**Kick-off: inspection patrol robot for high-voltage substations**

Grid operators send people round outdoor switchyards to read dials and look for hot joints. They want a wheeled robot that drives a taught route by itself, stops, aims a daylight zoom camera and a thermal imager at each target, and returns to a charging dock. We plan 150 robots a year.

**Driving**
- At least 0.9 m/s on gravel and concrete, and up or down 15° ramps.
- Turn round in a 1 m aisle.
- Clear obstacles 80 mm high.
- Stop within 0.7 m of the stop button being pressed at full speed.

**Size and mass**
- At most 900 mm long, 700 mm wide and 1,200 mm high on patrol, wherever the cameras point.
- At most 110 kg, for the service van's lift.

**Looking**
- Two cameras of up to 1 kg each, with clear windows in rain and frost.
- Any compass direction, and from 25° below the horizon to 80° above.
- A taught aim must repeat within 0.2°, about 100 mm at 30 m.

**Supply and environment**
- Nine hours on a charge, on a 36 V system.
- The dock is a separate project that will take its contact layout from us. It supplies 10 A, and floats 150 mm sideways and 20 mm in height.
- Outdoors all year at -20 to +40 °C, IP55.

**Service**
- A robot with a flat battery or a dead controller must still be pushed by one person, and charged where it stands.
- Electronics that need regular attention must be reachable without tools.

**Cost**
- Aim for a manufacturing cost of €15,000 each, bought parts included.
- One-off tooling for the whole robot must stay under €30,000.

Processes and suppliers are open. Please come back with a layout, the drive and aiming figures, and a list of what still has to be tested.

# The design

## What the yard asks of the wheels

I size everything at the 110 kg limit: 1,079 N, or 270 N a wheel if there are four.

- **15° ramp:** 279 N of slope and about 42 N of rolling drag. Over four 165 mm wheels that is 321 × 0.165 / 4 = 13 N m each.
- **Turning on the spot by skidding:** with friction 0.8, wheelbase 360 and track 472, 270 × 0.8 × 180/236 × 0.165 = 27 N m each, plus 2 for rolling. This case sets the drive, and it is why the wheelbase is shorter than the track.
- **Stopping down the ramp:** 110 × (1.04 + 2.54) = 394 N, or 16 N m a wheel.

## Main choices

| Question | Chosen | Alternative, and why it loses |
|---|---|---|
| Turning in 1 m | Four driven wheels, skid steer; the tyres' corners sweep about 0.86 m | Steered axles can't turn on the spot without large steering angles and extra joints. Tracks at a drag of 0.1 take 97 W at 0.9 m/s, half the energy budget |
| Motors in the tub | Right-angle reducers, motors standing upright | In line, a 20 mm housing flange and a 125 mm motor leave 28 mm for a reducer before the unit reaches the centreline |
| Two cameras | One pod on each side of a central head, on a common shaft | One housing in a fork needs two outside arms, and a cable loop in the weather |
| Holding the aim | Worm gears | Belts need a brake on each axis and power to release it |
| Large outer covers | Vacuum forming | An injection mould for one deck could take most of the €30,000 |

## Four drives that carry no wheel load

Two 7.94 mm side plates and four 19.05 mm square bars form a frame inside the 3.04 mm sheet tub. Each wheel has a stub axle in two 6205 bearings, 35 mm apart. The hollow reducer output slides onto the axle and passes torque only.

The worst case is a skid turn with the robot on two wheels: 540 N down and 432 N sideways at the tyre. At the hub's keyway that gives (432 × 165 + 540 × 13) / 640 mm³ = 122 MPa in bending, or about 142 together with the drive's 60 N m peak. The axle nut's 80 N m adds about 85 in tension, which makes about 220, still inside C45's yield of at least 305 MPa. Fatigue isn't shown: it has to be worked out at the keyway and the sharp shoulder beside it before release. The outer bearing sees about 3.1 kN against a static rating of 7.8.

The frame needs play to drop into the welded tub. A dry shim at each axle, picked from gauges of 0.3 to 0.91 mm, takes it up. The opening is sealed outside, by a V-ring on the tub's wall.

## Aiming two cameras

A fixed hollow shaft stands on the neck, and the head turns round it on two preloaded 6005 bearings. A 12-way slip ring allows endless pan. The tilt shaft runs through both side covers with a pod on each end, and its 13 mm bore carries the camera cables.

Both axes use the same 60:1 worm set. Its backlash of 0.04 mm at 30 mm radius is 0.08°. Its lead angle is 3.6°, so it holds while friction stays above 0.06.

| Axis | Needed | Available |
|---|---|---|
| Wheel | 29 N m in a skid turn, 13 on the ramp | 0.64 × 50 × 0.9 = 28.8, rated at 28; 60 peak, the reducer's limit |
| Wheel brake | 279 N on the ramp | 4 × 0.4 N m × 50 / 0.165 m = 485 N |
| Pan | about 1.4 N m: 0.9 to reach 60°/s in 0.5 s (an estimated 0.45 kg m² × 2.1 rad/s²), 0.5 from the cameras on the ramp | 7.5 rated |
| Tilt | 2 kg × 9.81 × 0.088 m = 1.7 N m for the cameras, plus sleds, front caps and seals | 9 rated |

The camera window has a wiper, pressed on by a spring. Both windows have 5 W demisters.

## Keeping water out of a robot that opens

The tub is welded, with a breather drain in each end bay. The end decks sit on spacers that squeeze 3.5 mm foam to 2.4. The tower's walls squeeze 6 mm foam to 4.4 against frames welded between its posts. Lip seals close the pan shaft, the tilt shaft and the axles.

## Pieces and processes

| Family | Material | Process | What it asks of the shape |
|---|---|---|---|
| Tub, middle deck, tower walls, roof, trays, hoods | aluminium 5052-H32 | laser and bend | constant gauge; holes near bends drilled afterwards |
| End decks, bumper | ASA | vacuum formed, painted | 3° draft, rounded edges |
| Neck, head body | aluminium A356 | sand cast, milled | draft on the neck, a core in the head body |
| Pod shells | aluminium 6063-T6 | extruded, sawn | one octagonal section for both pods |
| Head covers, pod caps, collar, worm holders | aluminium 6061-T6 | milled | bearing seats bored in the covers, collar and holders |
| Posts, cross members, plinths, lifting bars | aluminium 6061-T6 | sawn bar | stock sections |
| Axles; hubs; head shafts | C45; 7075-T6; stainless 303 | turned | keyways, ground seats on axles and tilt shaft |
| Rim halves | steel DC01 | spun | eight alike, 1.52 mm |
| Foam seals and pads | closed-cell foam | laser-cut; corner seals mitred from strip | flat outlines |
| Plug insulators; blades | acetal; copper | milled; laser-cut | see below |

I buy the motors, reducers, drivers, worm wheels, battery, laser scanner, cameras, computer, radio and slip ring.

## Energy, stopping and docking

The electronics take about 90 W. Driving takes 39 W at the wheels, or about 65 W at 60% efficiency. A 36 V, 50 Ah pack gives 1,800 Wh / 9 h = 200 W.

The pack has a 100 W heater, which the charger feeds until the cells reach 5 °C. From -20 °C they need about 16 kg × 1 kJ/kg K × 25 K = 400 kJ. The pack's 0.33 m² lose up to 42 W at an estimated 5 W/m² K, so warming takes about 1.4 h. Of the dock's 10 A, the electronics then take 2.4 and holding the heat 1.1, and the other 6.5 A fill 50 Ah in 7.7 h: about 9 h in all. While the pack warms, the charge is held back and the electronics run on the pack, so the robot must dock with 90 W × 1.4 h = 126 Wh left. That leaves 1,674 Wh / 9 h = 186 W for a patrol in frost.

The stop button has two separate channels. The drivers ramp down in 1 s, then the brakes close.

Three blades slide 50 mm out of the rear on an acetal carrier. For the dock: each is 20 × 3.04 mm, at 30 mm pitch; from the robot's left they are plus, minus and signal, the middle one 52 mm left of centre, its tip 222 mm above the ground when out. Between +20 and -20 °C, acetal shrinks 0.36 mm more than aluminium over the 104 mm between its rods, so one rod runs in a slot. The blades' bevelled tips lead into the floating dock.

## Cables, assembly and service

The tub's harness ends in two bulkhead connectors in the middle deck. Assembly runs upwards:

1. Tub, frame, shims, bumper and the switchgear on the front wall.
2. Axle units from inside, then the other electrics, battery, charging plug and wheels.
3. End decks, then the tower on its deck.
4. Roof with the finished head, pods, side panels.

Four thumb screws open each side panel and uncover the computer and its shelf. Behind the panels are a held brake-release button and a service socket, which takes a hand charger and an outside 24 V for the drivers' logic and brakes. To reach the battery, two plugs with their nuts and ten deck screws come off, and two people lift the tower away by the bars behind the side panels; the power tray over the pack then comes off once its cables are unplugged and four more screws are out.

## Check against the brief

Tail sensors are called for below but missing from the model that follows; they hold up its release.

| Target | Verdict |
|---|---|
| 0.9 m/s | Met: 60 rpm × π × 0.33 m = 1.04 m/s |
| 15° ramp | Met straight ahead; a power cut downhill and turning on the ramp to be tested |
| 1 m aisle | Not met safely: the turn fits, at about 0.86 m, but mustn't be made near people until sensors watch the tail; to be tested that walls 70 mm away don't trip them |
| 80 mm clearance | Met between the wheels: 98 mm under the drains; climbing a step of 80 mm to be tested, but likely to fail: once the front wheels are up, the weight, at an estimated 0.36 m, lies over the edge that the rear wheels meet, so the front ones barely pull. That takes both a lower centre of gravity and a longer wheelbase, with the turn in the aisle and its torque worked out again |
| Stop in 0.7 m | 0.52 m from the ramp alone; to be tested with the delay of the stop circuit |
| 900 × 700 × 1,200 | Met: 798 long, 622 across the head's full swing, 1,066 with the hoods at their highest |
| 110 kg | Met by estimate, 92 kg; to be weighed |
| Aim range | Met: endless pan, -30 to +90° |
| 0.2° repeat | To be tested; backlash takes 0.08°, and whether the parked robot's heading error fits in the rest has to be worked out |
| Clear windows | To be tested in rain and frost |
| 9 h at 36 V | To be tested; about 155 W against 200, before demisters, lamps, brakes, head motors, the drivers' logic and converter losses; in frost it is against 186, and cold cells give less. Those loads must be added up; above 45 W, or 31 in frost, the pack must grow |
| IP55 | To be tested |
| -20 to +40 °C | To be tested, with charging in frost; the tower's estimated rise of 14 K gives 54 °C, and the computer bears 70; the other units' limits and the tub's own rise aren't worked out yet. Lithium iron phosphate cells normally mustn't be charged below 0 °C, so the pack's heater warms them first, and a charge from -20 °C takes about 9 h |
| Docking | To be tested with the dock |
| Dead robot, tool-free access | Brake release, service socket and panels provided. With a flat battery the brakes open only on an outside 24 V supply, which has to be brought along; pushing force to be tested |
| €15,000 and €30,000 | Not costed, so both stay open until parts and tools are priced. Served by two forming tools (both end decks can be trimmed from one shape), two casting patterns, one extrusion section and one rim shape |

Weak spots, all still open:

- At full mass a skid turn on dry concrete slightly exceeds the rated torque, so long turns heat the motors. How long they bear it must be calculated, and the drivers set to that limit.
- The short wheelbase limits braking downhill. With the centre of gravity at an estimated 0.36 m, the uphill wheels lift at 2.2 m/s² on 15°, against the ramp's 1.04. If the power fails there, the brakes close at once. The uphill wheels lose their grip as they unload, but at the estimated 92 kg, with brakes as strong as the motors' 0.64 N m, the downhill pair alone, gear losses and drag included, would give 2 × 32 / 0.9 / 0.165 + 35 = 466 N, where lifting takes 92 × (2.2 + 2.54) = 436 N. The robot could pitch over, so the brakes have only 0.4 N m, or 20 N m a wheel, which brings the 466 N down to 304; the maker must confirm that none reaches 0.59 N m, where the wheels lift, and a power cut on the ramp is still to be tested.
- The rear has no obstacle sensor, so the robot reverses only into its dock, at 0.1 m/s with limited force. Turning on the spot still swings the tail round unseen at full torque, so sensors must watch its sweep and stop the turn; they add to the cost of parts. Their kind, number and places have to be worked out: they must see both flanks behind the scanner's 190° as well as the rear.
- The rear wall leans 12°, so the blades slope down and the dock's clips must match.
- Battery access means lifting the tower, an estimated 32 kg. Dropped, it could crush a hand or foot, so a 12 mm bar is welded between the posts behind each side panel, for two people with 16 kg each. That bends a bar to 157 N × 255 mm / 4 / 170 mm³ = 59 MPa at most, against a yield of about 80 MPa even where the weld has softened the 6061. The tower must still be weighed and the lift tried; if it is too much for two, it takes a hoist, whose slings have to clear the head.

design.py (build123d, millimetres) builds the pieces and their assembly, and ends with product, the parts list, where each made piece names the folder of its shop programs. Its other words: bodies: what moves as one, the first standing still; joins: how the copies of a body hold; joints: a tree, each at 0 in the pose drawn; stops: copies that meet at the end of a range; couples: gears, screws, belts and cables; rolls: how it runs on the floor; springs: their two ends; cables: drawn only; order: each copy with the way it comes from, and how far; show: about six seconds of the product at work; along: threaded on before the wire is fixed; yearly: how many are made in a year; spec: the ratings, loads, sizes and flows of such a product; drives: what moves each axis; tools: tool points with their payload; unit: two parts of one bought reducer or screw. Part 1 of 5:

FILE: design.py
"""Substation patrol robot: skid-steer chassis, scanner tower, pan-tilt head with a daylight camera and a thermal imager.

The front faces -y. Sizes first, then the made pieces, the bought parts, the layout in its order of assembly, and the wiring.
"""
import math
from collections import namedtuple
from functools import cache

from build123d import *


def sin(degrees):
    return math.sin(math.radians(degrees))


def cos(degrees):
    return math.cos(math.radians(degrees))


def tan(degrees):
    return math.tan(math.radians(degrees))


ROOT2 = math.sqrt(2)
SIDES = (-1, 1)
CORNERS = ((1, 1), (-1, 1), (-1, -1), (1, -1))
UP, DOWN, RIGHT, LEFT, BACK, FORWARD = (0, 0, 1), (0, 0, -1), (1, 0, 0), (-1, 0, 0), (0, 1, 0), (0, -1, 0)

# ---------------------------------------------------------------- stock and screw holes
T15, T19, T23, T30, T48, T79, T95 = 1.52, 1.9, 2.28, 3.04, 4.76, 7.94, 9.53  # sheet gauges
BEND_R = {T15: 2, T19: 2, T23: 2.5, T30: 4, T48: 6}
BAR = 19.05  # 3/4 inch square bar
PITCH = {2: 0.4, 3: 0.5, 4: 0.7, 5: 0.8, 6: 1, 8: 1.25, 16: 1}  # M16 is the fine thread of the lamps
CLEAR = {2: 2.4, 3: 3.4, 4: 4.5, 5: 5.5, 6: 6.6, 8: 9}
CLINCH_HOLE = {3: 4.2, 4: 5.4, 5: 6.4}
STANDOFF_HOLE = {3: 4.2, 4: 7.1}
PRESS = 0.02  # a bearing seat in aluminium is bored this much under the ring, N7
JOURNAL = 0.01  # a ground journal stands this much over a pressed ring's bore, k6
SLIDE = 0.01  # play of a ring that is pushed on or in by hand, g6 or H6
SEALS = {3: (7, 2, 1.65), 4: (8, 2, 1.65), 10: (17, 2, 1.4), 16: (48, 2, 1.5), 18: (29, 2, 1.6)}  # rubber washers: across, free, squeezed
SINK = 2.24  # ISO 10642 head, in diameters

# ---------------------------------------------------------------- wheels
TYRE_R, TYRE_W = 165, 84
WHEELBASE, TRACK = 360, 472
RIM_R, RIM_DEPTH, BEAD_R = 91, 41, 76  # 6 inch split rim
RIM_BOLT_CIRCLE, RIM_BORE = 90, 40

# ---------------------------------------------------------------- tub and frame
TUB_HALF, TUB_FLOOR, TUB_END, TUB_FACE_HALF, LEAN = 185, 105, 316, 150, 12
TUB_INSIDE = TUB_HALF - T30
FLOOR_TOP = TUB_FLOOR + T30
FACET = TUB_INSIDE - TUB_FACE_HALF + T30 / ROOT2 - 0.05  # run of a corner facet, to the side wall's inner edge
END_HEIGHT, END_LIP_HALF, SHOULDER = 253, 142, 350
SIDE_LIP, END_LIP = 30.5, 30  # drip lips that the decks are screwed to
SHIM = 0.61  # the frame drops into the tub with this play a side, 0.3 more or less, which dry shims take up at the axles
PLATE_X = TUB_INSIDE - SHIM - T79
PLATE_HALF, PLATE_LOW, PLATE_KNEE, PLATE_TOP_HALF, PLATE_WEB = 240, 113, 225, 162, 240  # side plates
LOW_BAR_Y, HIGH_BAR_Y = 126, 150  # cross members
DRIVER_X, DRIVER_Y, DRIVER_SIZE = 82, 266, (112, 72, 34)
PLINTH = (63.5, T79)  # flat bar that keeps a driver out of the wet, and leads its heat into the floor
DRAINS, DRAIN_BORE, DRAIN_NUT_H = [(0, s * 205) for s in SIDES], 3, 6  # one in each bay, open level with the floor
EAR = 7  # a bought box's fixing holes lie this far beyond its ends

# ---------------------------------------------------------------- decks
DECK_TOP = 381
DECK_WALL, DECK_BEVEL, DECK_EDGE_R, DECK_DRAFT = 4.4, 20, 6, 3
DECK_UNDER = DECK_TOP - T48
END_DECK_TOP = 374
DECK_HALF, DECK_END, DECK_CORNER, DECK_SKIRT = 209, 398, 58, 336
DECK_KNEE = END_DECK_TOP - DECK_BEVEL
FRONT_DECK_START, REAR_DECK_START = 164, 186
MID_HALF, MID_SKIRT, MID_FRONT, MID_REAR = 215, 334, -176, 200
LIP_GAP = 2.38  # spacers hold the end decks so far over the lips, on foam strips
MID_LIFT = LIP_GAP + DECK_WALL + DECK_UNDER - END_DECK_TOP  # over the side lips; it laps the end decks with an even gap
LAP_TAPE, LAP_TAPE_HALF = (10, 3.2), 206  # fills that gap
BEARER, BEARER_HALF = (38.1, 12.7, 3.175), 170  # sharp-cornered angle under each lap: legs and wall
BEARER_TOP, BEARER_SCREW_XS, BEARER_SCREW_Z = END_DECK_TOP - DECK_WALL, (-130, 0, 130), 362
LIP_SCREW_X, LIP_SCREW_Y = 199, 386
SIDE_SCREWS = {"front": (-234,), "middle": (-146, 7, 155), "rear": (249,)}
END_SCREW_X = 76
SIDE_SLOPE = DECK_HALF + DECK_KNEE - (DECK_WALL + LIP_GAP) * ROOT2  # x + z on the lips' top faces
END_SLOPE = DECK_END + DECK_KNEE - (DECK_WALL + LIP_GAP) * ROOT2
LAMP_Y = -322
ANTENNAS = ((168, 300), (168, 250), (-126, 218))
DECK_SOCKETS = ((-112, -78), (112, -78))  # the tub's harness ends in them: with their plugs and nuts off, the tower lifts away
DECK_SOCKET_D, DECK_SOCKET_FLANGE, DECK_SOCKET_L, DECK_PLUG_TOP = 40, 4, 26, 52
CORNER_SEAL, CORNER_SEAL_T, CORNER_SEAL_BEVEL = (20, 42), 25, 8  # closes the gap between two lips: from and to, along the corner's diagonal
CORNER_SEAL_BUTT = 1  # its mitred ends press so far onto the ends of both lips and their strips

# ---------------------------------------------------------------- bumper, in the plane of the leaning front wall
BUMPER_HALF, BUMPER_LOW, BUMPER_HIGH, BUMPER_CORNER, BUMPER_WALL, BUMPER_DRAFT = 143, 3, 191, 9, 3, 3
BUMPER_BROW, BUMPER_CHIN, BUMPER_DEPTH = 173, 75, 50  # top and bottom of its upright face, and its depth at the bottom
TAB_LOW, TAB_HALF_LOW, TAB_HALF_HIGH = 48, 31, 38
SONAR_X, SONAR_Y = 117, 123
BUMPER_RIB, FACE_RIB_L, FACE_RIB_PITCH = (7, 0.8), 136, 25  # ribs: wide, high
CHIN_RIB_XS, CHIN_RIB_L, CHIN_RIB_RISE = (62, 86, 110), 46, 56
BLOCK_X, BLOCK_Y, BLOCK = 70, 150, 20
LEDGE_SCREWS, LEDGE_SCREW_RISE = (-95, -57, -19, 19, 57, 95), 22
LEDGE_HALF, LEDGE_LOW, LEDGE_HIGH, LEDGE_FIX_X, LEDGE_FIX_Y = 110, 11, 36, 76, 29
GLAND_Y, GLAND_HOLE = 116, 12.4
CHIN_SLOPE = math.degrees(math.atan2(BUMPER_DEPTH, BUMPER_CHIN - BUMPER_LOW))

# ---------------------------------------------------------------- rear wall: charging port and buttons
PORT_AT, PORT_SIZE = (-52, 130), (128, 116, 18)
STOP_AT, BUTTON_AT = (80, 170), (87, 118)
STROKE, BLADE_W, BLADE_PITCH, BLADE_Y = 50, 20, 30, 2
GUIDE_X, GUIDE_Y, GUIDE_D, CARRIER_L, PUSH_X = 52, -11, 9.525, 30, 22
GUIDE_BORE_D, GUIDE_FLOAT = 9.8, 1  # the rod far from the push runs in a slot, since acetal grows and shrinks more than the metal that spaces the rods
GUIDE_L = STROKE + CARRIER_L
BLADE_L = GUIDE_L + T30 + PORT_SIZE[2] - 1
BLADE_BACK_WALL, BLADE_SCREWS = (5, 8), (12, 23)  # the carrier's wall behind the blades, thick and high, keeps them off the pusher plate
BLADE_TIP, BLADE_BEVEL = 0.8, 15  # leads into the clips of a dock that floats, 150 sideways and 20 in height

# ---------------------------------------------------------------- battery and power tray
BATTERY, PAD_T, PAD = (300, 230, 185), 4.5, 3  # the tray squeezes the pads from PAD_T to PAD
TRAY_UNDER = FLOOR_TOP + PAD + BATTERY[2]
BATTERY_STOP, BATTERY_STOP_Y, BATTERY_STOP_LEAD = (22.225, 12.7), 70, 30  # four bars leave the pack 1.2 of play a side
BATTERY_STOP_ZS = (PLATE_LOW + 18, PLATE_WEB + 11)
BATTERY_STOP_ENDS = (BATTERY_STOP_ZS[0] - 10, BATTERY_STOP_ZS[1] + 20)
TRAY_TOP, TRAY_HALF, TRAY_SCREW_X = TRAY_UNDER + T19, 118, 90
POWER_BOARD, POWER_BOARD_AT, BOARD_T, BOARD_MARGIN = (120, 80), (-48, 62), 1.6, 5
POWER_PLUGS = {"supply": (52, -10), "coil": (52, 14), "converter": (-27, -32), "lamp": (-4, -32), "control": (20, -32), "tower": (-52, 0),
               "button": (-38, 32), "stop A": (-18, 32), "stop B": (-16, 21), "actuator": (-4, 32), "dock": (7, 32), "release": (18, 32), "drives": (36, 32),
               "service": (52, 24), "precharge": (44, -32)}
TRAY_UNITS = {"Converter": ((-45, -72), (104, 56, 22)), "Inertial unit": ((-10, -10), (36, 30, 16)), "Brake chopper": ((72, 56), (44, 56, 24)),
              "Charge diode": ((66, 102), (72, 18, 14))}
# On the insides of the end walls, where a hand reaches them once the end deck's four screws are out
FRONT_UNITS = {"Main switch": ((100, 182), (44, 44, 36)), "Contactor": ((20, 182), (44, 44, 36)), "Distribution block": ((-80, 182), (84, 50, 24)),
               "Fuse holder": ((100, 242), (44, 26, 18))}
REAR_UNITS = {"Charge fuse": ((-83, 178), (40, 18, 14))}

# ---------------------------------------------------------------- wheel drive, along its axle from the side plate's inner face
HOUSING_FLANGE, HOUSING_D, HOUSING_NOSE, NOSE_D = 20, 100, 44, 62
HOUSING_CIRCLE, REDUCER_CIRCLE = 84, 76
AXLE_BEARING, AXLE_BEARINGS_AT = (25, 52, 15), (-16, 19)  # 6205
AXLE_IN, AXLE_OUT, AXLE_END_D = -46, 95, 20
REDUCER_SEAT = AXLE_END_D - 0.02  # g6 in the hollow output's H7: the reducer slides on by hand, over anti-fretting paste
AXLE_SEAL = (32, 42, 7)  # DIN 3760
WALL_FACE = T79 + SHIM + T30  # the tub's outside, where the opening and its screws are sealed
V_RING, V_RING_FITTED = (60, 70, 5.5), 7  # VA-60: seat, across, body; its back stands so far off the wall, 1 more or less
BONDED_SEAL = (6.7, 11, 1)
HUB_FROM, HUB_TO, HUB_D, HUB_FLANGE = 46, 74, 112, 8
AXLE_STEP = HUB_FROM - 0.5  # stops short of the hub, which bears on the sleeve
HUB_FACE = TRACK / 2 - PLATE_X - T15
AXLE_KEYS = ((-31.5, 25), (60, 20))  # DIN 6885 6 x 6: middle and length
MOTOR_AT, MOTOR_FACE, MOTOR_L, REDUCER_RATIO = -92, 60, 125, 50

# ---------------------------------------------------------------- tower
TOWER_HALF, TOWER_FRONT, TOWER_REAR, ROOF = 165, -117, 180, 650
POST_X = TOWER_HALF - T19 - BAR / 2
POST_YS = (TOWER_FRONT + T19 + BAR / 2, TOWER_REAR - T19 - BAR / 2)
POST_L = ROOF - T19 - T95 - DECK_TOP
KNOB_ZS, WALL_SCREW_ZS = (20, POST_L - 20), (47, POST_L - 47)
WALL_H, PANEL_H, ROOF_LIP = ROOF - T19 - DECK_TOP, 266, 12.5
LIP_PLAY, PANEL_SWING = 2, 10  # a side panel is tucked under the roof's lip, and swung shut
SCANNER, SCANNER_BACK, SCANNER_LOW = (155, 157, 184), -80, 461
SCANNER_SCREWS = [(x, z) for x in (-55, 55) for z in (30, 130)]
BRACKET_SCREWS = [(x, -98) for x in (-57, -19, 19, 57)]
STIFFENER_TAB, FOAM_BAND, FOAM_SQUEEZE, FRAME_BAND = 30, 6, 1.6, 10  # the four walls squeeze foam against frames welded between the posts
LIFT_BAR_D, LIFT_BAR_X, LIFT_BAR_Z = 12, 150, 195  # behind each side panel, so high over the deck: two people lift the tower by them
CHIN_HALF, CHIN_DEPTH, CHIN_FROM, CHIN_TO, CHIN_SCREW_X, CHIN_SCREW_Z = 78, 40, 5, 78, 51, 47
GRILLE, GRILLE_Z, GRILLE_SCREW = (80, 74), 47, 31
SPEAKER, SPEAKER_HOLE = 72, 60
RACK_Y, RACK, MOUNT_H, SHELF_GAP = 45, (270, 190), 15, 70
MOUNTS = [(a * 120, RACK_Y + b * 55) for a, b in CORNERS]
SHELF_POSTS = [(a * 122, RACK_Y + b * 80) for a, b in CORNERS]
RACK_Z = DECK_TOP + MOUNT_H
SHELF_Z = RACK_Z + T23 + SHELF_GAP
COMPUTER = (190, 130, 55)
SHELF_UNITS = {"Motion controller": ((-60, -12), (84, 60, 28)), "Network switch": ((60, -12), (84, 56, 26)), "Radio": ((-60, 102), (84, 60, 26)),
               "Terminal block": ((60, 102), (84, 44, 22)), "Brake release": ((-100, RACK_Y), (30, 30, 14)), "Service socket": ((100, RACK_Y), (36, 44, 22))}
FAN, FAN_H, FAN_BORE, FAN_SCREW = 50, 15, 47, 20  # blows down through the shelf onto the computer's fins, and stirs the air along the walls

# ---------------------------------------------------------------- neck and head
PAN_Y, TILT_Z, TILT_NOW = 40, 874, 18
FOOT, FOOT_T, FOOT_SCREW, NECK, NECK_H, NECK_WALL, DRAFT = 185, 10, 78, 132, 60, 6, 1.5
NECK_CEILING, NECK_BORE, SPOT = 8, 25, 1.5
PAN_Z = ROOF + NECK_H  # pan sizes are measured up from the neck's top
PAN_FLANGE_D, PAN_FLANGE_T, PAN_CIRCLE, SHAFT_BORE, ROOF_HOLE = 70, 7, 54, 12.5, 70
COLLAR, COLLAR_Z, COLLAR_T, COLLAR_PILOT, COLLAR_STEP, COLLAR_HUB, COLLAR_SCREW = 146, 8, 12, 110, 10, 64, 55
HEAD_BEARING, SPACER_L = (25, 47, 12), 12  # 6005
PRELOAD = 0.1  # the outer spacer is so much longer than the inner one, so the nut takes the play out of both pan bearings
PAN_BEARINGS = (17, 17 + HEAD_BEARING[2] + SPACER_L)
PAN_STACK = PAN_BEARINGS[1] + HEAD_BEARING[2]
MODULE, TEETH, WORM_D, WORM_L, WHEEL_FACE, WHEEL_HUB, BACKLASH = 1, 60, 16, 24, 10, 14, 0.04  # the backlash is all in the worm, 0.08 degrees at the joint
LEAD_ANGLE = math.degrees(math.asin(MODULE / WORM_D))
LEAD = math.pi * MODULE / cos(LEAD_ANGLE)
WHEEL_D = TEETH * MODULE / cos(LEAD_ANGLE)
CENTRES = (WHEEL_D + WORM_D) / 2
PAN_WHEEL_Z = PAN_STACK + WHEEL_HUB
WORM_HEIGHT = PAN_WHEEL_Z - COLLAR_Z - COLLAR_T - COLLAR_STEP
TILT_LOW, TILT_HIGH, OVERRUN = -30, 90, 3  # working range; the hard stops lie so far outside it
MAGNET_R = 22.5
WORM_SHIM = 0.2  # under the motor's pilot, picked to leave the worm no end float
WORM_BEARING, WORM_BEARINGS_AT = (10, 19, 5), (-26, 27 - WORM_SHIM)  # 71800, face to face
HOLDER_FROM, HOLDER_TO, HOLDER_HALF, HOLDER_TOP, HOLDER_WINDOW, HOLDER_FLANGE = -29, 34, 12, 17, 19, 5
HOLDER_SCREW_X, HOLDER_SCREW_Y, STEPPER, STEPPER_SCREW = 18, -4, 42, 15.5  # NEMA 17
STEPPER_L, ENCODER_L, DRIVE_PIN, DRIVE_PIN_AT = {"pan": 48, "tilt": 60}, 8, (2, 9), 4.2
HEAD_HALF, HEAD_DEPTH, HEAD_WALL, HEAD_FLOOR, GASKET = 79, 80, 6, 8, 1
HEAD_LOW = PAN_Z + COLLAR_Z + COLLAR_T - TILT_Z  # the head's outline is measured from the tilt axis
HEAD_KNEE, HEAD_SHOULDER, HEAD_RIDGE, HEAD_RADII = -16, (63, 48), 73, (14, 30, 40, 90)
RIB_Y, RIBS = 67, ((-118, -93), (-36, -22))
COVER_X, COVER_T, COVER_LAND, COVER_BEVEL, COVER_POCKET, COVER_SEAT = HEAD_HALF + GASKET, 22, 2, 30, 17, 7
COVER_SCREWS = [(s * 73, z) for s in SIDES for z in (-99, -29)] + [(0, 59.5)]
DOWELS = [(s * 72.5, -111) for s in SIDES]
PLUG_X, PLUG_Z, BRACKET_SCREW_X = 60, 66.2, 30
FRONT_SCREWS = [(x, -116) for x in (-55, 0, 55)]  # blank the fixings for an optional sensor
HEAD_BOARD, HEAD_BOARD_Y, BOSS_H = (108, 70), -85, 6
STEPPER_CHIPS, GAP_PAD = ((-22, 14), (13, 14)), (20, 7)  # soft pads lead the two drivers' heat into the cover
HEAD_PLUGS = {"pan motor": (-31, 29), "ring data": (-7, 29), "ring power": (12, 29), "tilt home": (32, 29), "tilt motor": (38, 19), "pan home": (-40, 7),
              "camera": (-18, -29), "imager": (12, -29)}
TILT_BEARING_X, WAVE_GAP = COVER_X + 1, 2  # the other bearing floats, a wave spring's height further in
TILT_WHEEL_X = COVER_X - WORM_HEIGHT
RING_SHELF, RING_GAP, RING_FLOAT = PAN_WHEEL_Z + 26, 1, 1.5  # top of the slip ring's ears, and their play in the fork, up and across
STOP_PIN, STOP_PIN_R, STOP_PIN_DEPTH, STOP_CAM_D, STOP_LUG = (8, 32), 33, 14, 40, (10, 38)  # tilt stops

# ---------------------------------------------------------------- pods, about their own middles
POD_X, POD, POD_L, POD_WALL, POD_PAD = 180, 134, 320, 4, 8
CAP_T, POD_GASKET, SPIGOT, SPIGOT_PLAY, CAP_SCREW_Y, CAP_SCREW_X, SIDE_SCREW_Z = 5, 1.6, 24, 0.3, 137, 18, -10
SHELL_L = POD_L - 2 * (CAP_T + POD_GASKET)
CAP_DEPTH = CAP_T + POD_GASKET + SPIGOT
FRONT_PLATE, REAR_PLATE = 10, 4
SPIGOT_LEAD = 0.8
FLANGE_D, FLANGE_T, FLANGE_PILOT, FLANGE_CIRCLE, FLANGE_BORE, FLANGE_L = 64, 10, 36, 50, 22, 19
FLANGE_X = POD_X - POD / 2 - FLANGE_T
FLANGE_GLAND, GLAND_LEAD = (28.4, 4), 1.4  # for an O-ring 25 x 2 ahead of the keyway, behind a 20 degree lead-in
SNAP_RING, SNAP_GROOVE = (23.7, 27.2, 1.2), 1.3  # SW 25, under the lead-in: it closes the gland, and drives the O-ring in as the pod goes on
TILT_STEP, POD_NUT_X, POD_NUT_H, TILT_BORE = FLANGE_X + FLANGE_GLAND[1], FLANGE_X + FLANGE_L, 6, 13
TILT_END = POD_NUT_X + POD_NUT_H + 1
NUT_ACCESS = 40  # under the hood, for the socket that tightens the pod's nut
TILT_WINDOW_X = -45
HOOD_SPACER, HOOD_NOSE, HOOD_SKIRT = 2.5, 18, -24
HOOD_GAP = HOOD_SPACER + SEALS[4][2]
WINDOW_Z, WINDOW_D, WINDOW_SEAT, WINDOW_T = 2, 58, 66.2, 2.8
WINDOW_FLOAT = 1.2  # a window lies between two O-rings of 1.5, squeezed to this, so its heat stays out of the cap
WINDOW_SEAT_DEPTH, WINDOW_BACK = WINDOW_T + 2 * WINDOW_FLOAT, WINDOW_FLOAT - FRONT_PLATE
DEMISTER, DEMISTER_LEAD = (50, 61, 0.3), 26.5  # stuck on the window: a foil ring round the imager's view, a clear film all over the camera's
WINDOW_SCREWS = [(39 * cos(a), 39 * sin(a)) for a in (90, 210, 330)]
BEZEL_D, BEZEL_H = 80, 3
LAMPS = ((-19, 44), (19, 44))
WIPER_Z, WIPER_FROM, WIPER_L, WIPER_PARK, WIPER_SWEEP, WIPER_SCREW_X = -44, 20, 72, 147, 112, 16
SLED_Z, SLED_SCREW, SLED_WING, CAMERA_Y = -30, (52, 8), 56.5, -88
CAMERA_PIN = 20  # a second screw, so far behind the tripod thread, keeps the camera's aim

# ================================================================ features that the pieces share
Bore = namedtuple("Bore", "at into d depth kind counterbore sink", defaults=(None, 0))


def through(at, into, d, depth, counterbore=None, sink=0):
    return Bore(tuple(at), tuple(into), d, depth, "through", counterbore, sink)


def tapped(at, into, d, depth, blind=True, sink=0):
    return Bore(tuple(at), tuple(into), d, depth, "blind tap" if blind else "tap", None, sink)


def blind(at, into, d, depth, reamed=False):
    return Bore(tuple(at), tuple(into), d, depth, "ream" if reamed else "blind")


def pilot(bore):
    """Diameter and full depth of the drilled hole under a blind hole."""
    if bore.kind == "blind tap":
        return round(bore.d - PITCH[bore.d] + 0.01, 1), bore.depth + math.ceil(2.5 * PITCH[bore.d] * 2) / 2
    return (bore.d - 0.2, bore.depth + 1) if bore.kind == "ream" else (bore.d, bore.depth)


def cut_holes(bores):
    """Drills the listed holes in the part that is being built."""
    tools = []
    for bore in bores:
        r, lead = bore.d / 2, -2
        if bore.counterbore:
            side = [(bore.counterbore[0] / 2, lead), (bore.counterbore[0] / 2, bore.counterbore[1]), (r, bore.counterbore[1])]
        elif bore.sink:
            side = [(bore.sink / 2, lead), (bore.sink / 2, 0), (r, bore.sink / 2 - r)]
        else:
            side = [(r, lead)]
        if bore.kind in ("through", "tap"):
            side += [(r, bore.depth + 0.6), (0, bore.depth + 0.6)]
        else:
            d, depth = pilot(bore)
            side += [(r, bore.depth), (d / 2, bore.depth)] * (d < bore.d) + [(d / 2, depth), (0, depth + d / 2 / tan(59))]
        section = Face(Wire.make_polygon([(0, 0, lead)] + [(x, 0, z) for x, z in side]))
        tools.append(Plane(origin=bore.at, z_dir=bore.into) * Solid.revolve(section, 360, Axis.Z))
    add(tools, mode=Mode.SUBTRACT)


def slab(sketch, low, high, plane=Plane.XY, mode=Mode.ADD, taper=0):
    """Extrudes a sketch between two heights over a plane."""
    extrude(plane.offset(low) * sketch, amount=abs(high - low), dir=plane.z_dir * (1 if high > low else -1), taper=taper, mode=mode)


def polygon(points):
    """A sketch through points (x, y) or (x, y, corner radius)."""
    with BuildSketch() as sketch:
        Polygon(*[p[:2] for p in points], align=None)
        for p in points:
            if len(p) > 2 and p[2]:
                fillet(sketch.vertices().sort_by_distance((*p[:2], 0))[0], p[2])
    return sketch.sketch


def mirrored(half):
    """An outline from its right half."""
    return half + [(-p[0], *p[1:]) for p in half[::-1] if p[0]]


def rectangle(x0, y0, x1, y1, r=0):
    return polygon([(x0, y0, r), (x1, y0, r), (x1, y1, r), (x0, y1, r)])


def centred(w, h, r=0):
    return rectangle(-w / 2, -h / 2, w / 2, h / 2, r)


def discs(d, places=((0, 0),)):
    with BuildSketch() as sketch:
        with Locations(*places):
            Circle(d / 2)
    return sketch.sketch


def slots(length, width, places=((0, 0),), angle=0):
    with BuildSketch() as sketch:
        with Locations(*places):
            SlotOverall(length, width, rotation=angle)
    return sketch.sketch


def circle_of(d, count=4, start=0):
    return [(d / 2 * cos(start + 360 * k / count), d / 2 * sin(start + 360 * k / count)) for k in range(count)]


def octagon(flats, half_width=None, r=0):
    """A regular octagon; half_width moves its two upright flats inward."""
    a, w = flats / 2, half_width or flats / 2
    return polygon(mirrored([(a * tan(22.5), -a, r), (w, w - a * ROOT2, r), (w, a * ROOT2 - w, r), (a * tan(22.5), a, r)]))


def other_side(points, t):
    """The path that lies t to the left of a path of straight runs."""
    points = [Vector(*p[:2]) for p in points]
    lefts = [Vector(a.Y - b.Y, b.X - a.X).normalized() for a, b in zip(points, points[1:])]
    shifts = [lefts[0]] + [(a + b) / (1 + a.dot(b)) for a, b in zip(lefts, lefts[1:])] + [lefts[-1]]
    return [((p + s * t).X, (p + s * t).Y) for p, s in zip(points, shifts)]


def bent(points, t, r=None):
    """The section of a bent sheet: one face runs through points, the metal lies to their left, r is the inside radius."""
    r, far = r or BEND_R[t], other_side(points, t)
    turns = [0] + [(b[0] - a[0]) * (c[1] - b[1]) - (b[1] - a[1]) * (c[0] - b[0]) for a, b, c in zip(points, points[1:], points[2:])] + [0]
    near = [(*p, turn and (r + t if turn > 0 else r)) for p, turn in zip(points, turns)]
    far = [(*p, turn and (r if turn > 0 else r + t)) for p, turn in zip(far, turns)]
    return polygon(near + far[::-1])


def broken(profile):
    """A turned profile, (diameter, z) or (diameter, z, chamfer), as points (radius, z)."""
    points, out = [Vector(p[0] / 2, p[1]) for p in profile], []
    for k, p in enumerate(points):
        edge = profile[k][2] if len(profile[k]) > 2 else 0
        out += [p + (q - p).normalized() * edge for q in (points[k - 1], points[(k + 1) % len(points)])] if edge else [p]
    return [(round(p.X, 4), round(p.Y, 4)) for p in out]


def turn(profile, mode=Mode.ADD, at=Location()):
    """Revolves a turned profile about z."""
    add(at * Solid.revolve(Face(Wire.make_polygon([(r, 0, z) for r, z in broken(profile)])), 360, Axis.Z), mode=mode)


def tube(bore, d, low, high, edge=0):
    return [(bore, low, edge * bool(bore)), (d, low, edge), (d, high, edge), (bore, high, edge * bool(bore))]


KEY_DEPTHS = {6: (3.5, 2.8), 8: (4, 3.3)}  # DIN 6885: in the shaft, in the hub


def shaft_keyway(d, width, middle, length):
    slab(slots(length, width, [(0, middle)], 90), d / 2 - KEY_DEPTHS[width][0], d, Plane.YZ, Mode.SUBTRACT)


def hub_keyway(d, width, low, high):
    slab(rectangle(0, -width / 2, d / 2 + KEY_DEPTHS[width][1], width / 2), low, high, mode=Mode.SUBTRACT)


def ears(at, size):
    return [(at[0] + s * (size[0] / 2 + EAR), at[1]) for s in SIDES]


def board_holes(size, at=(0, 0)):
    return [(at[0] + a * (size[0] / 2 - BOARD_MARGIN), at[1] + b * (size[1] / 2 - BOARD_MARGIN)) for a, b in CORNERS]


def facing(at, way, across=None):
    """A place whose z axis points that way."""
    return Location(Plane(origin=at, z_dir=way, x_dir=across) if across else Plane(origin=at, z_dir=way))


def point(place, *xyz):
    return tuple((place * Pos(*xyz)).position)


def way_of(place, way=UP):
    return tuple(Vector(point(place, *way)) - place.position)


def bore_in(place, d, depth, rise=0):
    """A through hole against the z axis of a place, starting rise above it."""
    return through(point(place, 0, 0, rise), way_of(place, DOWN), d, depth)


ALONG_Y = Plane(origin=(0, 0, 0), x_dir=RIGHT, z_dir=FORWARD)  # sketch in x and z; heights run toward the front
TURNED_ROUND = Rot(0, 0, 180)

# ================================================================ tub and frame
FRONT_WALL = facing((0, -TUB_END, TUB_FLOOR), (0, -cos(LEAN), -sin(LEAN)), RIGHT)
REAR_WALL = TURNED_ROUND * FRONT_WALL
AXLE_YS = (-WHEELBASE / 2, WHEELBASE / 2)
AXLE_SCREWS = [(y + u, TYRE_R + v) for y in AXLE_YS for u, v in circle_of(HOUSING_CIRCLE)]
DRIVERS = [(a * DRIVER_X, b * DRIVER_Y) for b in SIDES for a in SIDES]


def side_lip(ys):
    """Screw places on the side lips' top faces."""
    return [facing((s * LIP_SCREW_X, y, SIDE_SLOPE - LIP_SCREW_X), (s, 0, 1)) for s in SIDES for y in ys]


def end_lip(end):
    return [facing((s * END_SCREW_X, end * LIP_SCREW_Y, END_SLOPE - LIP_SCREW_Y), (0, end, 1)) for s in SIDES]


ALL_SIDE_SCREWS = [y for ys in SIDE_SCREWS.values() for y in ys]
PAN_LIP_HOLES = [bore_in(at, CLINCH_HOLE[4], T30) for at in side_lip(ALL_SIDE_SCREWS)]
END_LIP_HOLES = [bore_in(FRONT_WALL.inverse() * at, CLINCH_HOLE[4], T30) for at in end_lip(-1)]


def wall_end(z):
    """Where a side wall ends, at that height."""
    return TUB_END + (z - TUB_FLOOR) * tan(LEAN) - (FACET + T30 / ROOT2) / cos(LEAN)


@cache
def make_tub_pan():
    crest, knee = SIDE_SLOPE - TUB_INSIDE, FLOOR_TOP + BEND_R[T30] + 1
    half = [(TUB_INSIDE + SIDE_LIP / ROOT2, crest - SIDE_LIP / ROOT2), (TUB_INSIDE, crest), (TUB_INSIDE, FLOOR_TOP)]
    floor_half, floor_end = TUB_INSIDE - BEND_R[T30] - 0.5, TUB_END + 1
    with BuildPart() as pan:
        slab(bent(mirrored(half), T30), -wall_end(SHOULDER), wall_end(SHOULDER), ALONG_Y)
        for s in SIDES:
            slab(polygon([(s * y, z) for y, z in ((wall_end(TUB_FLOOR), 0), (400, 0), (400, SHOULDER), (wall_end(SHOULDER), SHOULDER), (wall_end(knee + 2), knee + 2), (wall_end(TUB_FLOOR), knee))]), -250, 250, Plane.YZ, Mode.SUBTRACT)
            nose = [(floor_half, wall_end(TUB_FLOOR) - 1), (floor_half, floor_end + TUB_FACE_HALF - floor_half), (TUB_FACE_HALF, floor_end)]
            slab(polygon([(x, s * y) for x, y in mirrored(nose)]), TUB_FLOOR, FLOOR_TOP)
        slab(discs(NOSE_D + 1, [(y, TYRE_R) for y in AXLE_YS]), -250, 250, Plane.YZ, Mode.SUBTRACT)
        slab(discs(CLEAR[6], AXLE_SCREWS), -250, 250, Plane.YZ, Mode.SUBTRACT)
        slab(discs(4, [p for at in DRIVERS for p in ears(at, DRIVER_SIZE)]), TUB_FLOOR, FLOOR_TOP, mode=Mode.SUBTRACT)
        slab(discs(GLAND_HOLE, DRAINS), TUB_FLOOR, FLOOR_TOP, mode=Mode.SUBTRACT)
        cut_holes(PAN_LIP_HOLES)
    return pan.part


@cache
def tub_end():
    """An end wall with its corner facets and lip; its outer face is z = 0, and y runs up it."""
    foot, start = T30 / cos(LEAN), (BEND_R[T30] + T30) * tan(22.5) + 1
    crest = (END_SLOPE - TUB_END - TUB_FLOOR + T30 * (cos(LEAN) - sin(LEAN))) / (cos(LEAN) + sin(LEAN))
    with BuildPart() as end:
        slab(bent(mirrored([(TUB_FACE_HALF + start / ROOT2, -start / ROOT2), (TUB_FACE_HALF, 0)]), T30), -END_HEIGHT, -foot, ALONG_Y)
        for s in SIDES:
            facet = Plane(origin=(s * TUB_FACE_HALF, 0, 0), x_dir=(1, 0, -s), z_dir=(s, 0, 1))
            outline = [(start, foot - start / ROOT2 * tan(LEAN)), (FACET * ROOT2, foot - FACET * tan(LEAN)), (FACET * ROOT2, END_HEIGHT - FACET * tan(LEAN)), (start, END_HEIGHT)]
            slab(polygon([(s * u, v) for u, v in outline]), -T30, 0, facet)
        tip = (crest - END_LIP * cos(45 + LEAN), -T30 + END_LIP * sin(45 + LEAN))
        slab(bent([(END_HEIGHT - 1, -T30), (crest, -T30), tip], T30), -END_LIP_HALF, END_LIP_HALF, Plane.YZ)
        cut_holes(END_LIP_HOLES)
    return end.part


@cache
def make_tub_front():
    with BuildPart() as wall:
        add(tub_end())
        slab(discs(CLEAR[4], [(s * x, y) for s in SIDES for x, y in ((BLOCK_X, BLOCK_Y), (LEDGE_FIX_X, LEDGE_FIX_Y))]), -T30, 0, mode=Mode.SUBTRACT)
        slab(discs(GLAND_HOLE, [(s * SONAR_X, GLAND_Y) for s in SIDES]), -T30, 0, mode=Mode.SUBTRACT)
        slab(discs(4, [p for unit in FRONT_UNITS.values() for p in ears(*unit)]), -T30, 0, mode=Mode.SUBTRACT)
    return wall.part


@cache
def make_tub_rear():
    with BuildPart() as wall:
        add(tub_end())
        slab(Pos(*PORT_AT) * blade_window(3), -T30, 0, mode=Mode.SUBTRACT)
        slab(discs(CLEAR[5], [(PORT_AT[0] + s * GUIDE_X, PORT_AT[1] + GUIDE_Y) for s in SIDES]), -T30, 0, mode=Mode.SUBTRACT)
        slab(discs(22.4, [STOP_AT]), -T30, 0, mode=Mode.SUBTRACT)  # IEC 60947-5-1, 22 mm
        slab(discs(16.4, [BUTTON_AT]), -T30, 0, mode=Mode.SUBTRACT)
        slab(discs(4, [p for unit in REAR_UNITS.values() for p in ears(*unit)]), -T30, 0, mode=Mode.SUBTRACT)
    return wall.part


CROSS_BARS = [(s * y, z) for y, z in ((LOW_BAR_Y, PLATE_LOW + BAR / 2), (HIGH_BAR_Y, DECK_UNDER - BAR / 2)) for s in SIDES]
BATTERY_STOP_SCREWS = [(s * BATTERY_STOP_Y, z) for s in SIDES for z in BATTERY_STOP_ZS]
SIDE_PLATE_HOLES = [through((*p, T79), DOWN, CLEAR[d], T79, sink=d * SINK) for d, places in ((6, CROSS_BARS), (5, BATTERY_STOP_SCREWS)) for p in places]


@cache
def make_side_plate():
    with BuildPart() as plate:
        slab(polygon(mirrored([(PLATE_HALF, PLATE_LOW, 8), (PLATE_HALF, PLATE_KNEE, 20), (PLATE_TOP_HALF, PLATE_KNEE + 30, 20), (PLATE_TOP_HALF, DECK_UNDER, 2)])), 0, T79)
        slab(rectangle(-105, PLATE_LOW + 35, 105, PLATE_WEB, 15), 0, T79, mode=Mode.SUBTRACT)
        slab(rectangle(-130, PLATE_WEB + 22, 130, DECK_UNDER - 28, 15), 0, T79, mode=Mode.SUBTRACT)
        slab(discs(CLEAR[6], AXLE_SCREWS), 0, T79, mode=Mode.SUBTRACT)
        for y in AXLE_YS:
            turn([(0, 0), (NOSE_D + 2, 0), (NOSE_D, 1), (NOSE_D, T79), (0, T79)], Mode.SUBTRACT, Pos(y, TYRE_R))
        cut_holes(SIDE_PLATE_HOLES)
    return plate.part


CROSS_BAR_HOLES = [tapped((s * PLATE_X, 0, 0), (-s, 0, 0), 6, 15) for s in SIDES] + [tapped((s * TRAY_SCREW_X, 0, BAR / 2), DOWN, 5, BAR, False) for s in SIDES]
CROSS_BAR_HOLES += [tapped((x, BAR / 2, BEARER_SCREW_Z - DECK_UNDER + BAR / 2), FORWARD, 4, 11) for x in BEARER_SCREW_XS]  # face outward; the upper two members carry the deck bearers


@cache
def make_cross_member():
    with BuildPart() as bar:
        Box(2 * PLATE_X, BAR, BAR)
        cut_holes(CROSS_BAR_HOLES)
    return bar.part


@cache
def make_axle_shim():
    """Slid in dry by its tab between side plate and tub. It is cut in the gauges from 0.3 to 0.91, and the thickest that goes in is taken."""
    with BuildPart() as shim:
        slab(polygon(mirrored([(HOUSING_D / 2, -HOUSING_D / 2, 30), (HOUSING_D / 2, HOUSING_D / 2, 30), (10, HOUSING_D / 2, 5), (10, HOUSING_D, 5)])), 0, SHIM)
        for d, places in ((NOSE_D + 1, [(0, 0)]), (CLEAR[6], circle_of(HOUSING_CIRCLE))):
            slab(discs(d, places), 0, SHIM, mode=Mode.SUBTRACT)
    return shim.part


PLINTH_L = DRIVER_SIZE[0] + 2 * EAR + 12
PLINTH_HOLES = [through((*p, PLINTH[1]), DOWN, CLEAR[4], PLINTH[1]) for p in ears((0, 0), DRIVER_SIZE)]


@cache
def make_driver_plinth():
    with BuildPart() as plinth:
        slab(centred(PLINTH_L, PLINTH[0]), 0, PLINTH[1])
        cut_holes(PLINTH_HOLES)
    return plinth.part


BATTERY_STOP_HOLES = [tapped((BATTERY_STOP[0] / 2, 0, z), LEFT, 5, 10) for z in BATTERY_STOP_ZS]


@cache
def make_battery_stop():
    """Its +x face lies on the side plate; the sloping top leads the pack in."""
    (low, high), half = BATTERY_STOP_ENDS, BATTERY_STOP[0] / 2
    lead = half * tan(BATTERY_STOP_LEAD)
    with BuildPart() as stop:
        slab(polygon([(-half, low), (half, low), (half, high + lead), (-half, high - lead)]), -BATTERY_STOP[1] / 2, BATTERY_STOP[1] / 2, ALONG_Y)
        cut_holes(BATTERY_STOP_HOLES)
    return stop.part


@cache
def make_battery_pad():
    with BuildPart() as pad:
        slab(centred(BATTERY[0] - 20, 40, 5), 0, PAD_T)
    return pad.part


TRAY_HOLES = [through((a * TRAY_SCREW_X, b * LOW_BAR_Y, PLATE_LOW + BAR), UP, CLEAR[5], T19) for a, b in CORNERS]


@cache
def make_power_tray():
    """Straps the battery down, and carries the power electrics."""
    leg, foot = BATTERY[1] / 2 + 2, PLATE_LOW + BAR
    with BuildPart() as tray:
        slab(bent(mirrored([(LOW_BAR_Y + BAR / 2, foot), (leg, foot), (leg, TRAY_UNDER)])[::-1], T19), -TRAY_HALF, TRAY_HALF, Plane.YZ)
        for s in SIDES:
            slab(rectangle(s * 12, foot + 22, s * (TRAY_HALF - 22), TRAY_UNDER - 22, 12), -150, 150, ALONG_Y, Mode.SUBTRACT)
        cut_holes(TRAY_HOLES)
        slab(discs(4, [p for unit in TRAY_UNITS.values() for p in ears(*unit)]), TRAY_UNDER, TRAY_TOP, mode=Mode.SUBTRACT)
        slab(discs(STANDOFF_HOLE[3], board_holes(POWER_BOARD, POWER_BOARD_AT)), TRAY_UNDER, TRAY_TOP, mode=Mode.SUBTRACT)
    return tray.part


def bare_board(size):
    with BuildPart() as board:
        slab(centred(*size, 3), 0, BOARD_T)
        slab(discs(3.2, board_holes(size)), 0, BOARD_T, mode=Mode.SUBTRACT)
    return board.part


@cache
def make_power_board():
    return bare_board(POWER_BOARD)


@cache
def make_head_board():
    return bare_board(HEAD_BOARD)


# ================================================================ decks
def deck_body(inset, low=DECK_SKIRT):
    """The whole faceted deck as a solid, inset from its outer face."""
    def outline(grow, z):
        x, y, c = DECK_HALF + grow, DECK_END + grow, DECK_CORNER + grow * (2 - ROOT2)
        return Wire.make_polygon([(u, v, z) for u, v in mirrored([(x - c, -y), (x, c - y), (x, y - c), (x - c, y)])])

    side = other_side([((DECK_KNEE - low) * tan(DECK_DRAFT), low), (0, DECK_KNEE), (-DECK_BEVEL, END_DECK_TOP), (-50, END_DECK_TOP)], inset)
    with BuildPart() as body:
        add(Solid.make_loft([outline(*p) for p in side[:3]], ruled=True))
        fillet([e for e in body.edges() if e.center().Z > low + 1], DECK_EDGE_R - inset)
    return body.part


def deck_holes(end):
    name = "front" if end < 0 else "rear"
    fittings = [through((0, LAMP_Y, END_DECK_TOP), DOWN, 16.5, DECK_WALL)] if end < 0 else [through((*at, END_DECK_TOP), DOWN, 10.5, DECK_WALL) for at in ANTENNAS]
    return [bore_in(at, CLEAR[4], DECK_WALL, LIP_GAP + DECK_WALL) for at in side_lip(SIDE_SCREWS[name]) + end_lip(end)] + fittings


def end_deck(end, start):
    with BuildPart() as deck:
        add(deck_body(0, DECK_SKIRT - 3))
        add(deck_body(DECK_WALL, DECK_SKIRT - 6), mode=Mode.SUBTRACT)
        slab(rectangle(-300, end * start, 300, end * 500), DECK_SKIRT, DECK_TOP, mode=Mode.INTERSECT)
        cut_holes(deck_holes(end))
    return deck.part


@cache
def make_front_deck():
    return end_deck(-1, FRONT_DECK_START)


@cache
def make_rear_deck():
    return end_deck(1, REAR_DECK_START)


BEARER_HOLES = [through((x, BEARER[2], BEARER_TOP - BEARER_SCREW_Z), FORWARD, CLEAR[4], BEARER[2]) for x in BEARER_SCREW_XS]


@cache
def make_deck_bearer():
    """Its long leg carries an end deck's inner edge, and holds it up against the lap tape."""
    wide, high, wall = BEARER
    with BuildPart() as bearer:
        slab(polygon([(0, 0), (wide, 0), (wide, wall), (wall, wall), (wall, high), (0, high)]), -BEARER_HALF, BEARER_HALF, Plane.YZ)
        cut_holes(BEARER_HOLES)
    return bearer.part


POSTS = [(s * POST_X, y) for s in SIDES for y in POST_YS]
DECK_SCREWS = [(a * TRAY_SCREW_X, b * HIGH_BAR_Y) for a, b in CORNERS]  # flush; they clamp the deck to the upper cross members
MID_DECK_HOLES = ([bore_in(at, CLEAR[4], T48, MID_LIFT + T48) for at in side_lip(SIDE_SCREWS["middle"])]
                  + [through((*p, DECK_TOP), DOWN, CLEAR[5], T48, sink=5 * SINK) for p in DECK_SCREWS])


@cache
def make_middle_deck():
    slope = SIDE_SLOPE + (MID_LIFT + T48) * ROOT2
    with BuildPart() as deck:
        slab(bent(mirrored([(MID_HALF, MID_SKIRT), (MID_HALF, slope - MID_HALF), (slope - DECK_TOP, DECK_TOP)]), T48), -MID_REAR, -MID_FRONT, ALONG_Y)
        for d, places in ((CLEAR[5], POSTS), (CLEAR[4], BRACKET_SCREWS), (5, MOUNTS), (DECK_SOCKET_D + 0.5, DECK_SOCKETS)):
            slab(discs(d, places), DECK_UNDER, DECK_TOP, mode=Mode.SUBTRACT)
        cut_holes(MID_DECK_HOLES)
    return deck.part


STRIP_W, STRIP_T, END_STRIP_T, LIP_SPACER_D = 12, 12, 3.5, 7  # squeezed to MID_LIFT and LIP_GAP


def lip_strip(start, end, t, screws):
    """Foam along a lip, with holes for the spacers."""
    with BuildPart() as strip:
        slab(rectangle(-STRIP_W / 2, start, STRIP_W / 2, end), 0, t)
        slab(discs(LIP_SPACER_D + t / 8, [(0, y) for y in screws]), 0, t, mode=Mode.SUBTRACT)
    return strip.part


@cache
def make_deck_strip():
    return lip_strip(-FRONT_DECK_START, REAR_DECK_START, STRIP_T, SIDE_SCREWS["middle"])


@cache
def make_front_strip():
    return lip_strip(-wall_end(SHOULDER), -FRONT_DECK_START, END_STRIP_T, SIDE_SCREWS["front"])


@cache
def make_rear_strip():
    return lip_strip(REAR_DECK_START, wall_end(SHOULDER), END_STRIP_T, SIDE_SCREWS["rear"])


@cache
def make_end_strip():
    return lip_strip(-END_LIP_HALF, END_LIP_HALF, END_STRIP_T, [s * END_SCREW_X for s in SIDES])

CORNER_SEAL_SECTION = [(CORNER_SEAL[0], -CORNER_SEAL_T), (CORNER_SEAL[1], -CORNER_SEAL_T), (CORNER_SEAL[1], -CORNER_SEAL_BEVEL), (CORNER_SEAL[1] - CORNER_SEAL_BEVEL, 0), (CORNER_SEAL[0], 0)]


@cache
def make_corner_seal():
    """Stuck under the deck at z = 0, with y out along the corner's diagonal; its bevel follows the deck's."""
    reach = CORNER_SEAL[1]
    with BuildPart() as seal:
        slab(polygon(CORNER_SEAL_SECTION), -reach, reach, Plane.YZ)
        slab(polygon(mirrored([(0, 0), (reach, reach)])), -CORNER_SEAL_T, 0, mode=Mode.INTERSECT)
    return seal.part


# ================================================================ bumper
def bumper_face(y):
    """Depth of the bumper's upright face over the leaning wall."""
    return BUMPER_DEPTH - (y - BUMPER_CHIN) * tan(LEAN)


def on_face(x, y):
    return facing((x, y, bumper_face(y)), (0, sin(LEAN), cos(LEAN)), RIGHT)


def on_chin(x, rise):
    return facing((x, BUMPER_LOW + rise * cos(CHIN_SLOPE), rise * sin(CHIN_SLOPE)), (0, -sin(CHIN_SLOPE), cos(CHIN_SLOPE)), RIGHT)


SONARS = [on_face(s * SONAR_X, SONAR_Y) for s in SIDES]
CHIN_SCREWS = [on_chin(x, LEDGE_SCREW_RISE) for x in LEDGE_SCREWS]
BUMPER_RIBS = ([(on_face(0, SONAR_Y + k * FACE_RIB_PITCH), FACE_RIB_L, 0) for k in (-1, 0, 1)]
               + [(on_chin(s * x, CHIN_RIB_RISE), CHIN_RIB_L, 90) for s in SIDES for x in CHIN_RIB_XS])
BUMPER_HOLES = [bore_in(at, 18.5, BUMPER_WALL) for at in SONARS] + [bore_in(at, CLEAR[3], BUMPER_WALL) for at in CHIN_SCREWS]
BUMPER_EDGE_R, BUMPER_GAP = 5, 0.3


def bumper_body(inset, below=0):
    """The bumper as a solid, inset from its outer face; below runs it on behind the wall."""
    brow = (BUMPER_BROW, bumper_face(BUMPER_BROW))
    rise = (BUMPER_HIGH - BUMPER_BROW) / brow[1]
    side = other_side([(BUMPER_HIGH + 12 * rise, -12), brow, (BUMPER_CHIN, BUMPER_DEPTH), (BUMPER_LOW - 12 / tan(CHIN_SLOPE), -12)], inset)
    face = other_side([brow, (0, bumper_face(0))], inset)
    half = BUMPER_HALF - inset
    tab = other_side(mirrored([(TAB_HALF_HIGH + 3, BUMPER_CHIN + 12), (TAB_HALF_LOW, TAB_LOW)])[::-1], inset)
    with BuildPart() as nose:
        slab(polygon(tab), bumper_face(TAB_LOW) + 1, -1, taper=-5)
        slab(polygon(face + [(0, -2), (BUMPER_BROW, -2)]), -half, half, Plane.YZ, Mode.INTERSECT)
        fillet([e for e in nose.edges() if e.center().Z > 0 and e.center().Y < BUMPER_CHIN + 5], BUMPER_EDGE_R - inset)
    with BuildPart() as body:
        slab(polygon(side), -half - 5, half + 5, Plane.YZ)
        slab(polygon(mirrored([(half + 12 * tan(BUMPER_DRAFT), -12), (half - 70 * tan(BUMPER_DRAFT), 70)])), -250, 50, ALONG_Y, Mode.INTERSECT)
        brow_ends = [e for e in body.edges() if abs(e.center().X) > half - 5 and BUMPER_BROW < e.center().Y and e.center().Z > 0 and e.length < 80]
        chamfer(brow_ends, BUMPER_CORNER - inset * 0.6)
        fillet([e for e in body.edges() if e.center().Z > -10], BUMPER_EDGE_R - inset)
        add(nose.part)
        for at, length, angle in BUMPER_RIBS:
            foot = 1 - 2 * inset * tan(22.5)
            slab(slots(length + foot, BUMPER_RIB[0] + foot, angle=angle), -inset - 0.5, BUMPER_RIB[1] - inset, Plane(at), taper=45)
        slab(centred(400, 500), -20, -below, mode=Mode.SUBTRACT)
    return body.part


@cache
def make_bumper():
    with BuildPart() as bumper:
        add(bumper_body(0, -BUMPER_GAP))
        add(bumper_body(BUMPER_WALL, 1), mode=Mode.SUBTRACT)
        cut_holes(BUMPER_HOLES)
    return bumper.part


def ledge_slope(y):
    return (y - BUMPER_LOW) * tan(CHIN_SLOPE) - BUMPER_WALL / cos(CHIN_SLOPE)


LEDGE_SECTION = [(LEDGE_LOW, 0), (LEDGE_HIGH, 0), (LEDGE_HIGH, ledge_slope(LEDGE_HIGH - 3)), (LEDGE_HIGH - 3, ledge_slope(LEDGE_HIGH - 3)), (LEDGE_LOW, ledge_slope(LEDGE_LOW))]
LEDGE_HOLES = [tapped(point(at, 0, 0, -BUMPER_WALL), way_of(at, DOWN), 3, 6) for at in CHIN_SCREWS] + [tapped((s * LEDGE_FIX_X, LEDGE_FIX_Y, 0), UP, 4, 8) for s in SIDES]


@cache
def make_bumper_ledge():
    with BuildPart() as ledge:
        slab(polygon(LEDGE_SECTION), -LEDGE_HALF, LEDGE_HALF, Plane.YZ)
        cut_holes(LEDGE_HOLES)
    return ledge.part


BLOCK_H = bumper_face(BLOCK_Y) - BUMPER_WALL / cos(LEAN)
BLOCK_HOLES = [blind((0, 0, 0), UP, 5, 9)]


@cache
def make_bumper_block():
    with BuildPart() as block:
        slab(polygon([(-BLOCK / 2, 0), (BLOCK / 2, 0), (BLOCK / 2, BLOCK_H - BLOCK / 2 * tan(LEAN)), (-BLOCK / 2, BLOCK_H + BLOCK / 2 * tan(LEAN))]), -BLOCK / 2, BLOCK / 2, Plane.YZ)
        cut_holes(BLOCK_HOLES)
    return block.part


# ================================================================ charging plug
BLADE_XS = (-BLADE_PITCH, 0, BLADE_PITCH)
PORT_HOLES = [through((s * GUIDE_X, GUIDE_Y, PORT_SIZE[2]), DOWN, CLEAR[5], PORT_SIZE[2], (9.5, 6)) for s in SIDES]
PORT_SKIN, PORT_EDGE = 6, 3
PORT_SEAL_T, PORT_SEAL_SEAT, PORT_SEAL_GRIP = 2, 1.6, 0.4


def port_outline():
    return centred(*PORT_SIZE[:2], 10)


def blade_window(r, margin=0):
    return Pos(0, BLADE_Y + T30 / 2) * centred(2 * (BLADE_PITCH + margin) + BLADE_W + 10, 14 + 2 * margin, r + margin)


def blade_slots():
    return slots(BLADE_W + 4.5, 4, [(x, BLADE_Y + T30 / 2) for x in BLADE_XS])


@cache
def make_charging_port():
    with BuildPart() as port:
        slab(port_outline(), 0, PORT_SIZE[2])
        chamfer(port.edges().group_by(Axis.Z)[-1], PORT_EDGE)
        slab(blade_window(5), 0, PORT_SIZE[2] - PORT_SKIN, mode=Mode.SUBTRACT)
        slab(blade_window(5, 4), 0, PORT_SEAL_SEAT, mode=Mode.SUBTRACT)
        slab(blade_slots(), 0, PORT_SIZE[2], mode=Mode.SUBTRACT)
        cut_holes(PORT_HOLES)
    return port.part


@cache
def make_port_seal():
    """Clamped between port and wall; the blades slide through it."""
    with BuildPart() as seal:
        slab(blade_window(5, 3.6), 0, PORT_SEAL_T)
        for x in BLADE_XS:
            slab(Pos(x, BLADE_Y + T30 / 2) * centred(BLADE_W - PORT_SEAL_GRIP, T30 - PORT_SEAL_GRIP), 0, PORT_SEAL_T, mode=Mode.SUBTRACT)
    return seal.part


CARRIER = (2 * GUIDE_X + 22, 2 * (BLADE_Y - GUIDE_Y))
GUIDE_BORE = through((GUIDE_X, GUIDE_Y, CARRIER_L), DOWN, GUIDE_BORE_D, CARRIER_L)
CARRIER_HOLES = [GUIDE_BORE, through((PUSH_X, GUIDE_Y, CARRIER_L), DOWN, CLEAR[5], CARRIER_L, (9.5, 8))] + [blind((x, BLADE_Y, z), FORWARD, 5, 8) for x in BLADE_XS for z in BLADE_SCREWS]


def carrier_outline(wall=0):
    return rectangle(-CARRIER[0] / 2, BLADE_Y - CARRIER[1], CARRIER[0] / 2, BLADE_Y + wall)


def guide_slot():
    return slots(GUIDE_BORE_D + 2 * GUIDE_FLOAT, GUIDE_BORE_D, [(-GUIDE_X, GUIDE_Y)])


@cache
def make_blade_carrier():
    """The blades bear against its back wall, which leaves 10 of creepage to the pusher plate."""
    with BuildPart() as carrier:
        slab(carrier_outline(), 0, CARRIER_L)
        slab(carrier_outline(BLADE_BACK_WALL[1]), 0, BLADE_BACK_WALL[0])
        slab(guide_slot(), 0, CARRIER_L, mode=Mode.SUBTRACT)
        cut_holes(CARRIER_HOLES)
    return carrier.part


def blade_outline():
    return polygon(mirrored([(BLADE_W / 2, BLADE_BACK_WALL[0], 1), (BLADE_W / 2, BLADE_L - 8, 3), (BLADE_W / 2 - 4, BLADE_L, 2)])) - discs(CLEAR[4], [(0, y) for y in BLADE_SCREWS])


@cache
def make_charging_blade():
    with BuildPart() as blade:
        slab(blade_outline(), 0, T30)
        for s in SIDES:
            tip = (T30 + s * BLADE_TIP) / 2
            slab(polygon([(BLADE_L, tip), (BLADE_L, tip + s * T30), (BLADE_L - T30 / tan(BLADE_BEVEL), tip + s * T30)]), -BLADE_W, BLADE_W, Plane.YZ, Mode.SUBTRACT)
    return blade.part


GUIDE_PROFILE = tube(0, GUIDE_D, 0, GUIDE_L, 0.5)
GUIDE_HOLES = [tapped((0, 0, 0), UP, 5, 12), tapped((0, 0, GUIDE_L), DOWN, 5, 12)]


@cache
def make_guide_rod():
    with BuildPart() as rod:
        turn(GUIDE_PROFILE)
        cut_holes(GUIDE_HOLES)
    return rod.part


PUSHER_EAR = 20
PUSHER_PLATE_HOLES = [tapped((PUSH_X, s * PUSHER_EAR, T48), DOWN, 4, T48, False) for s in SIDES]
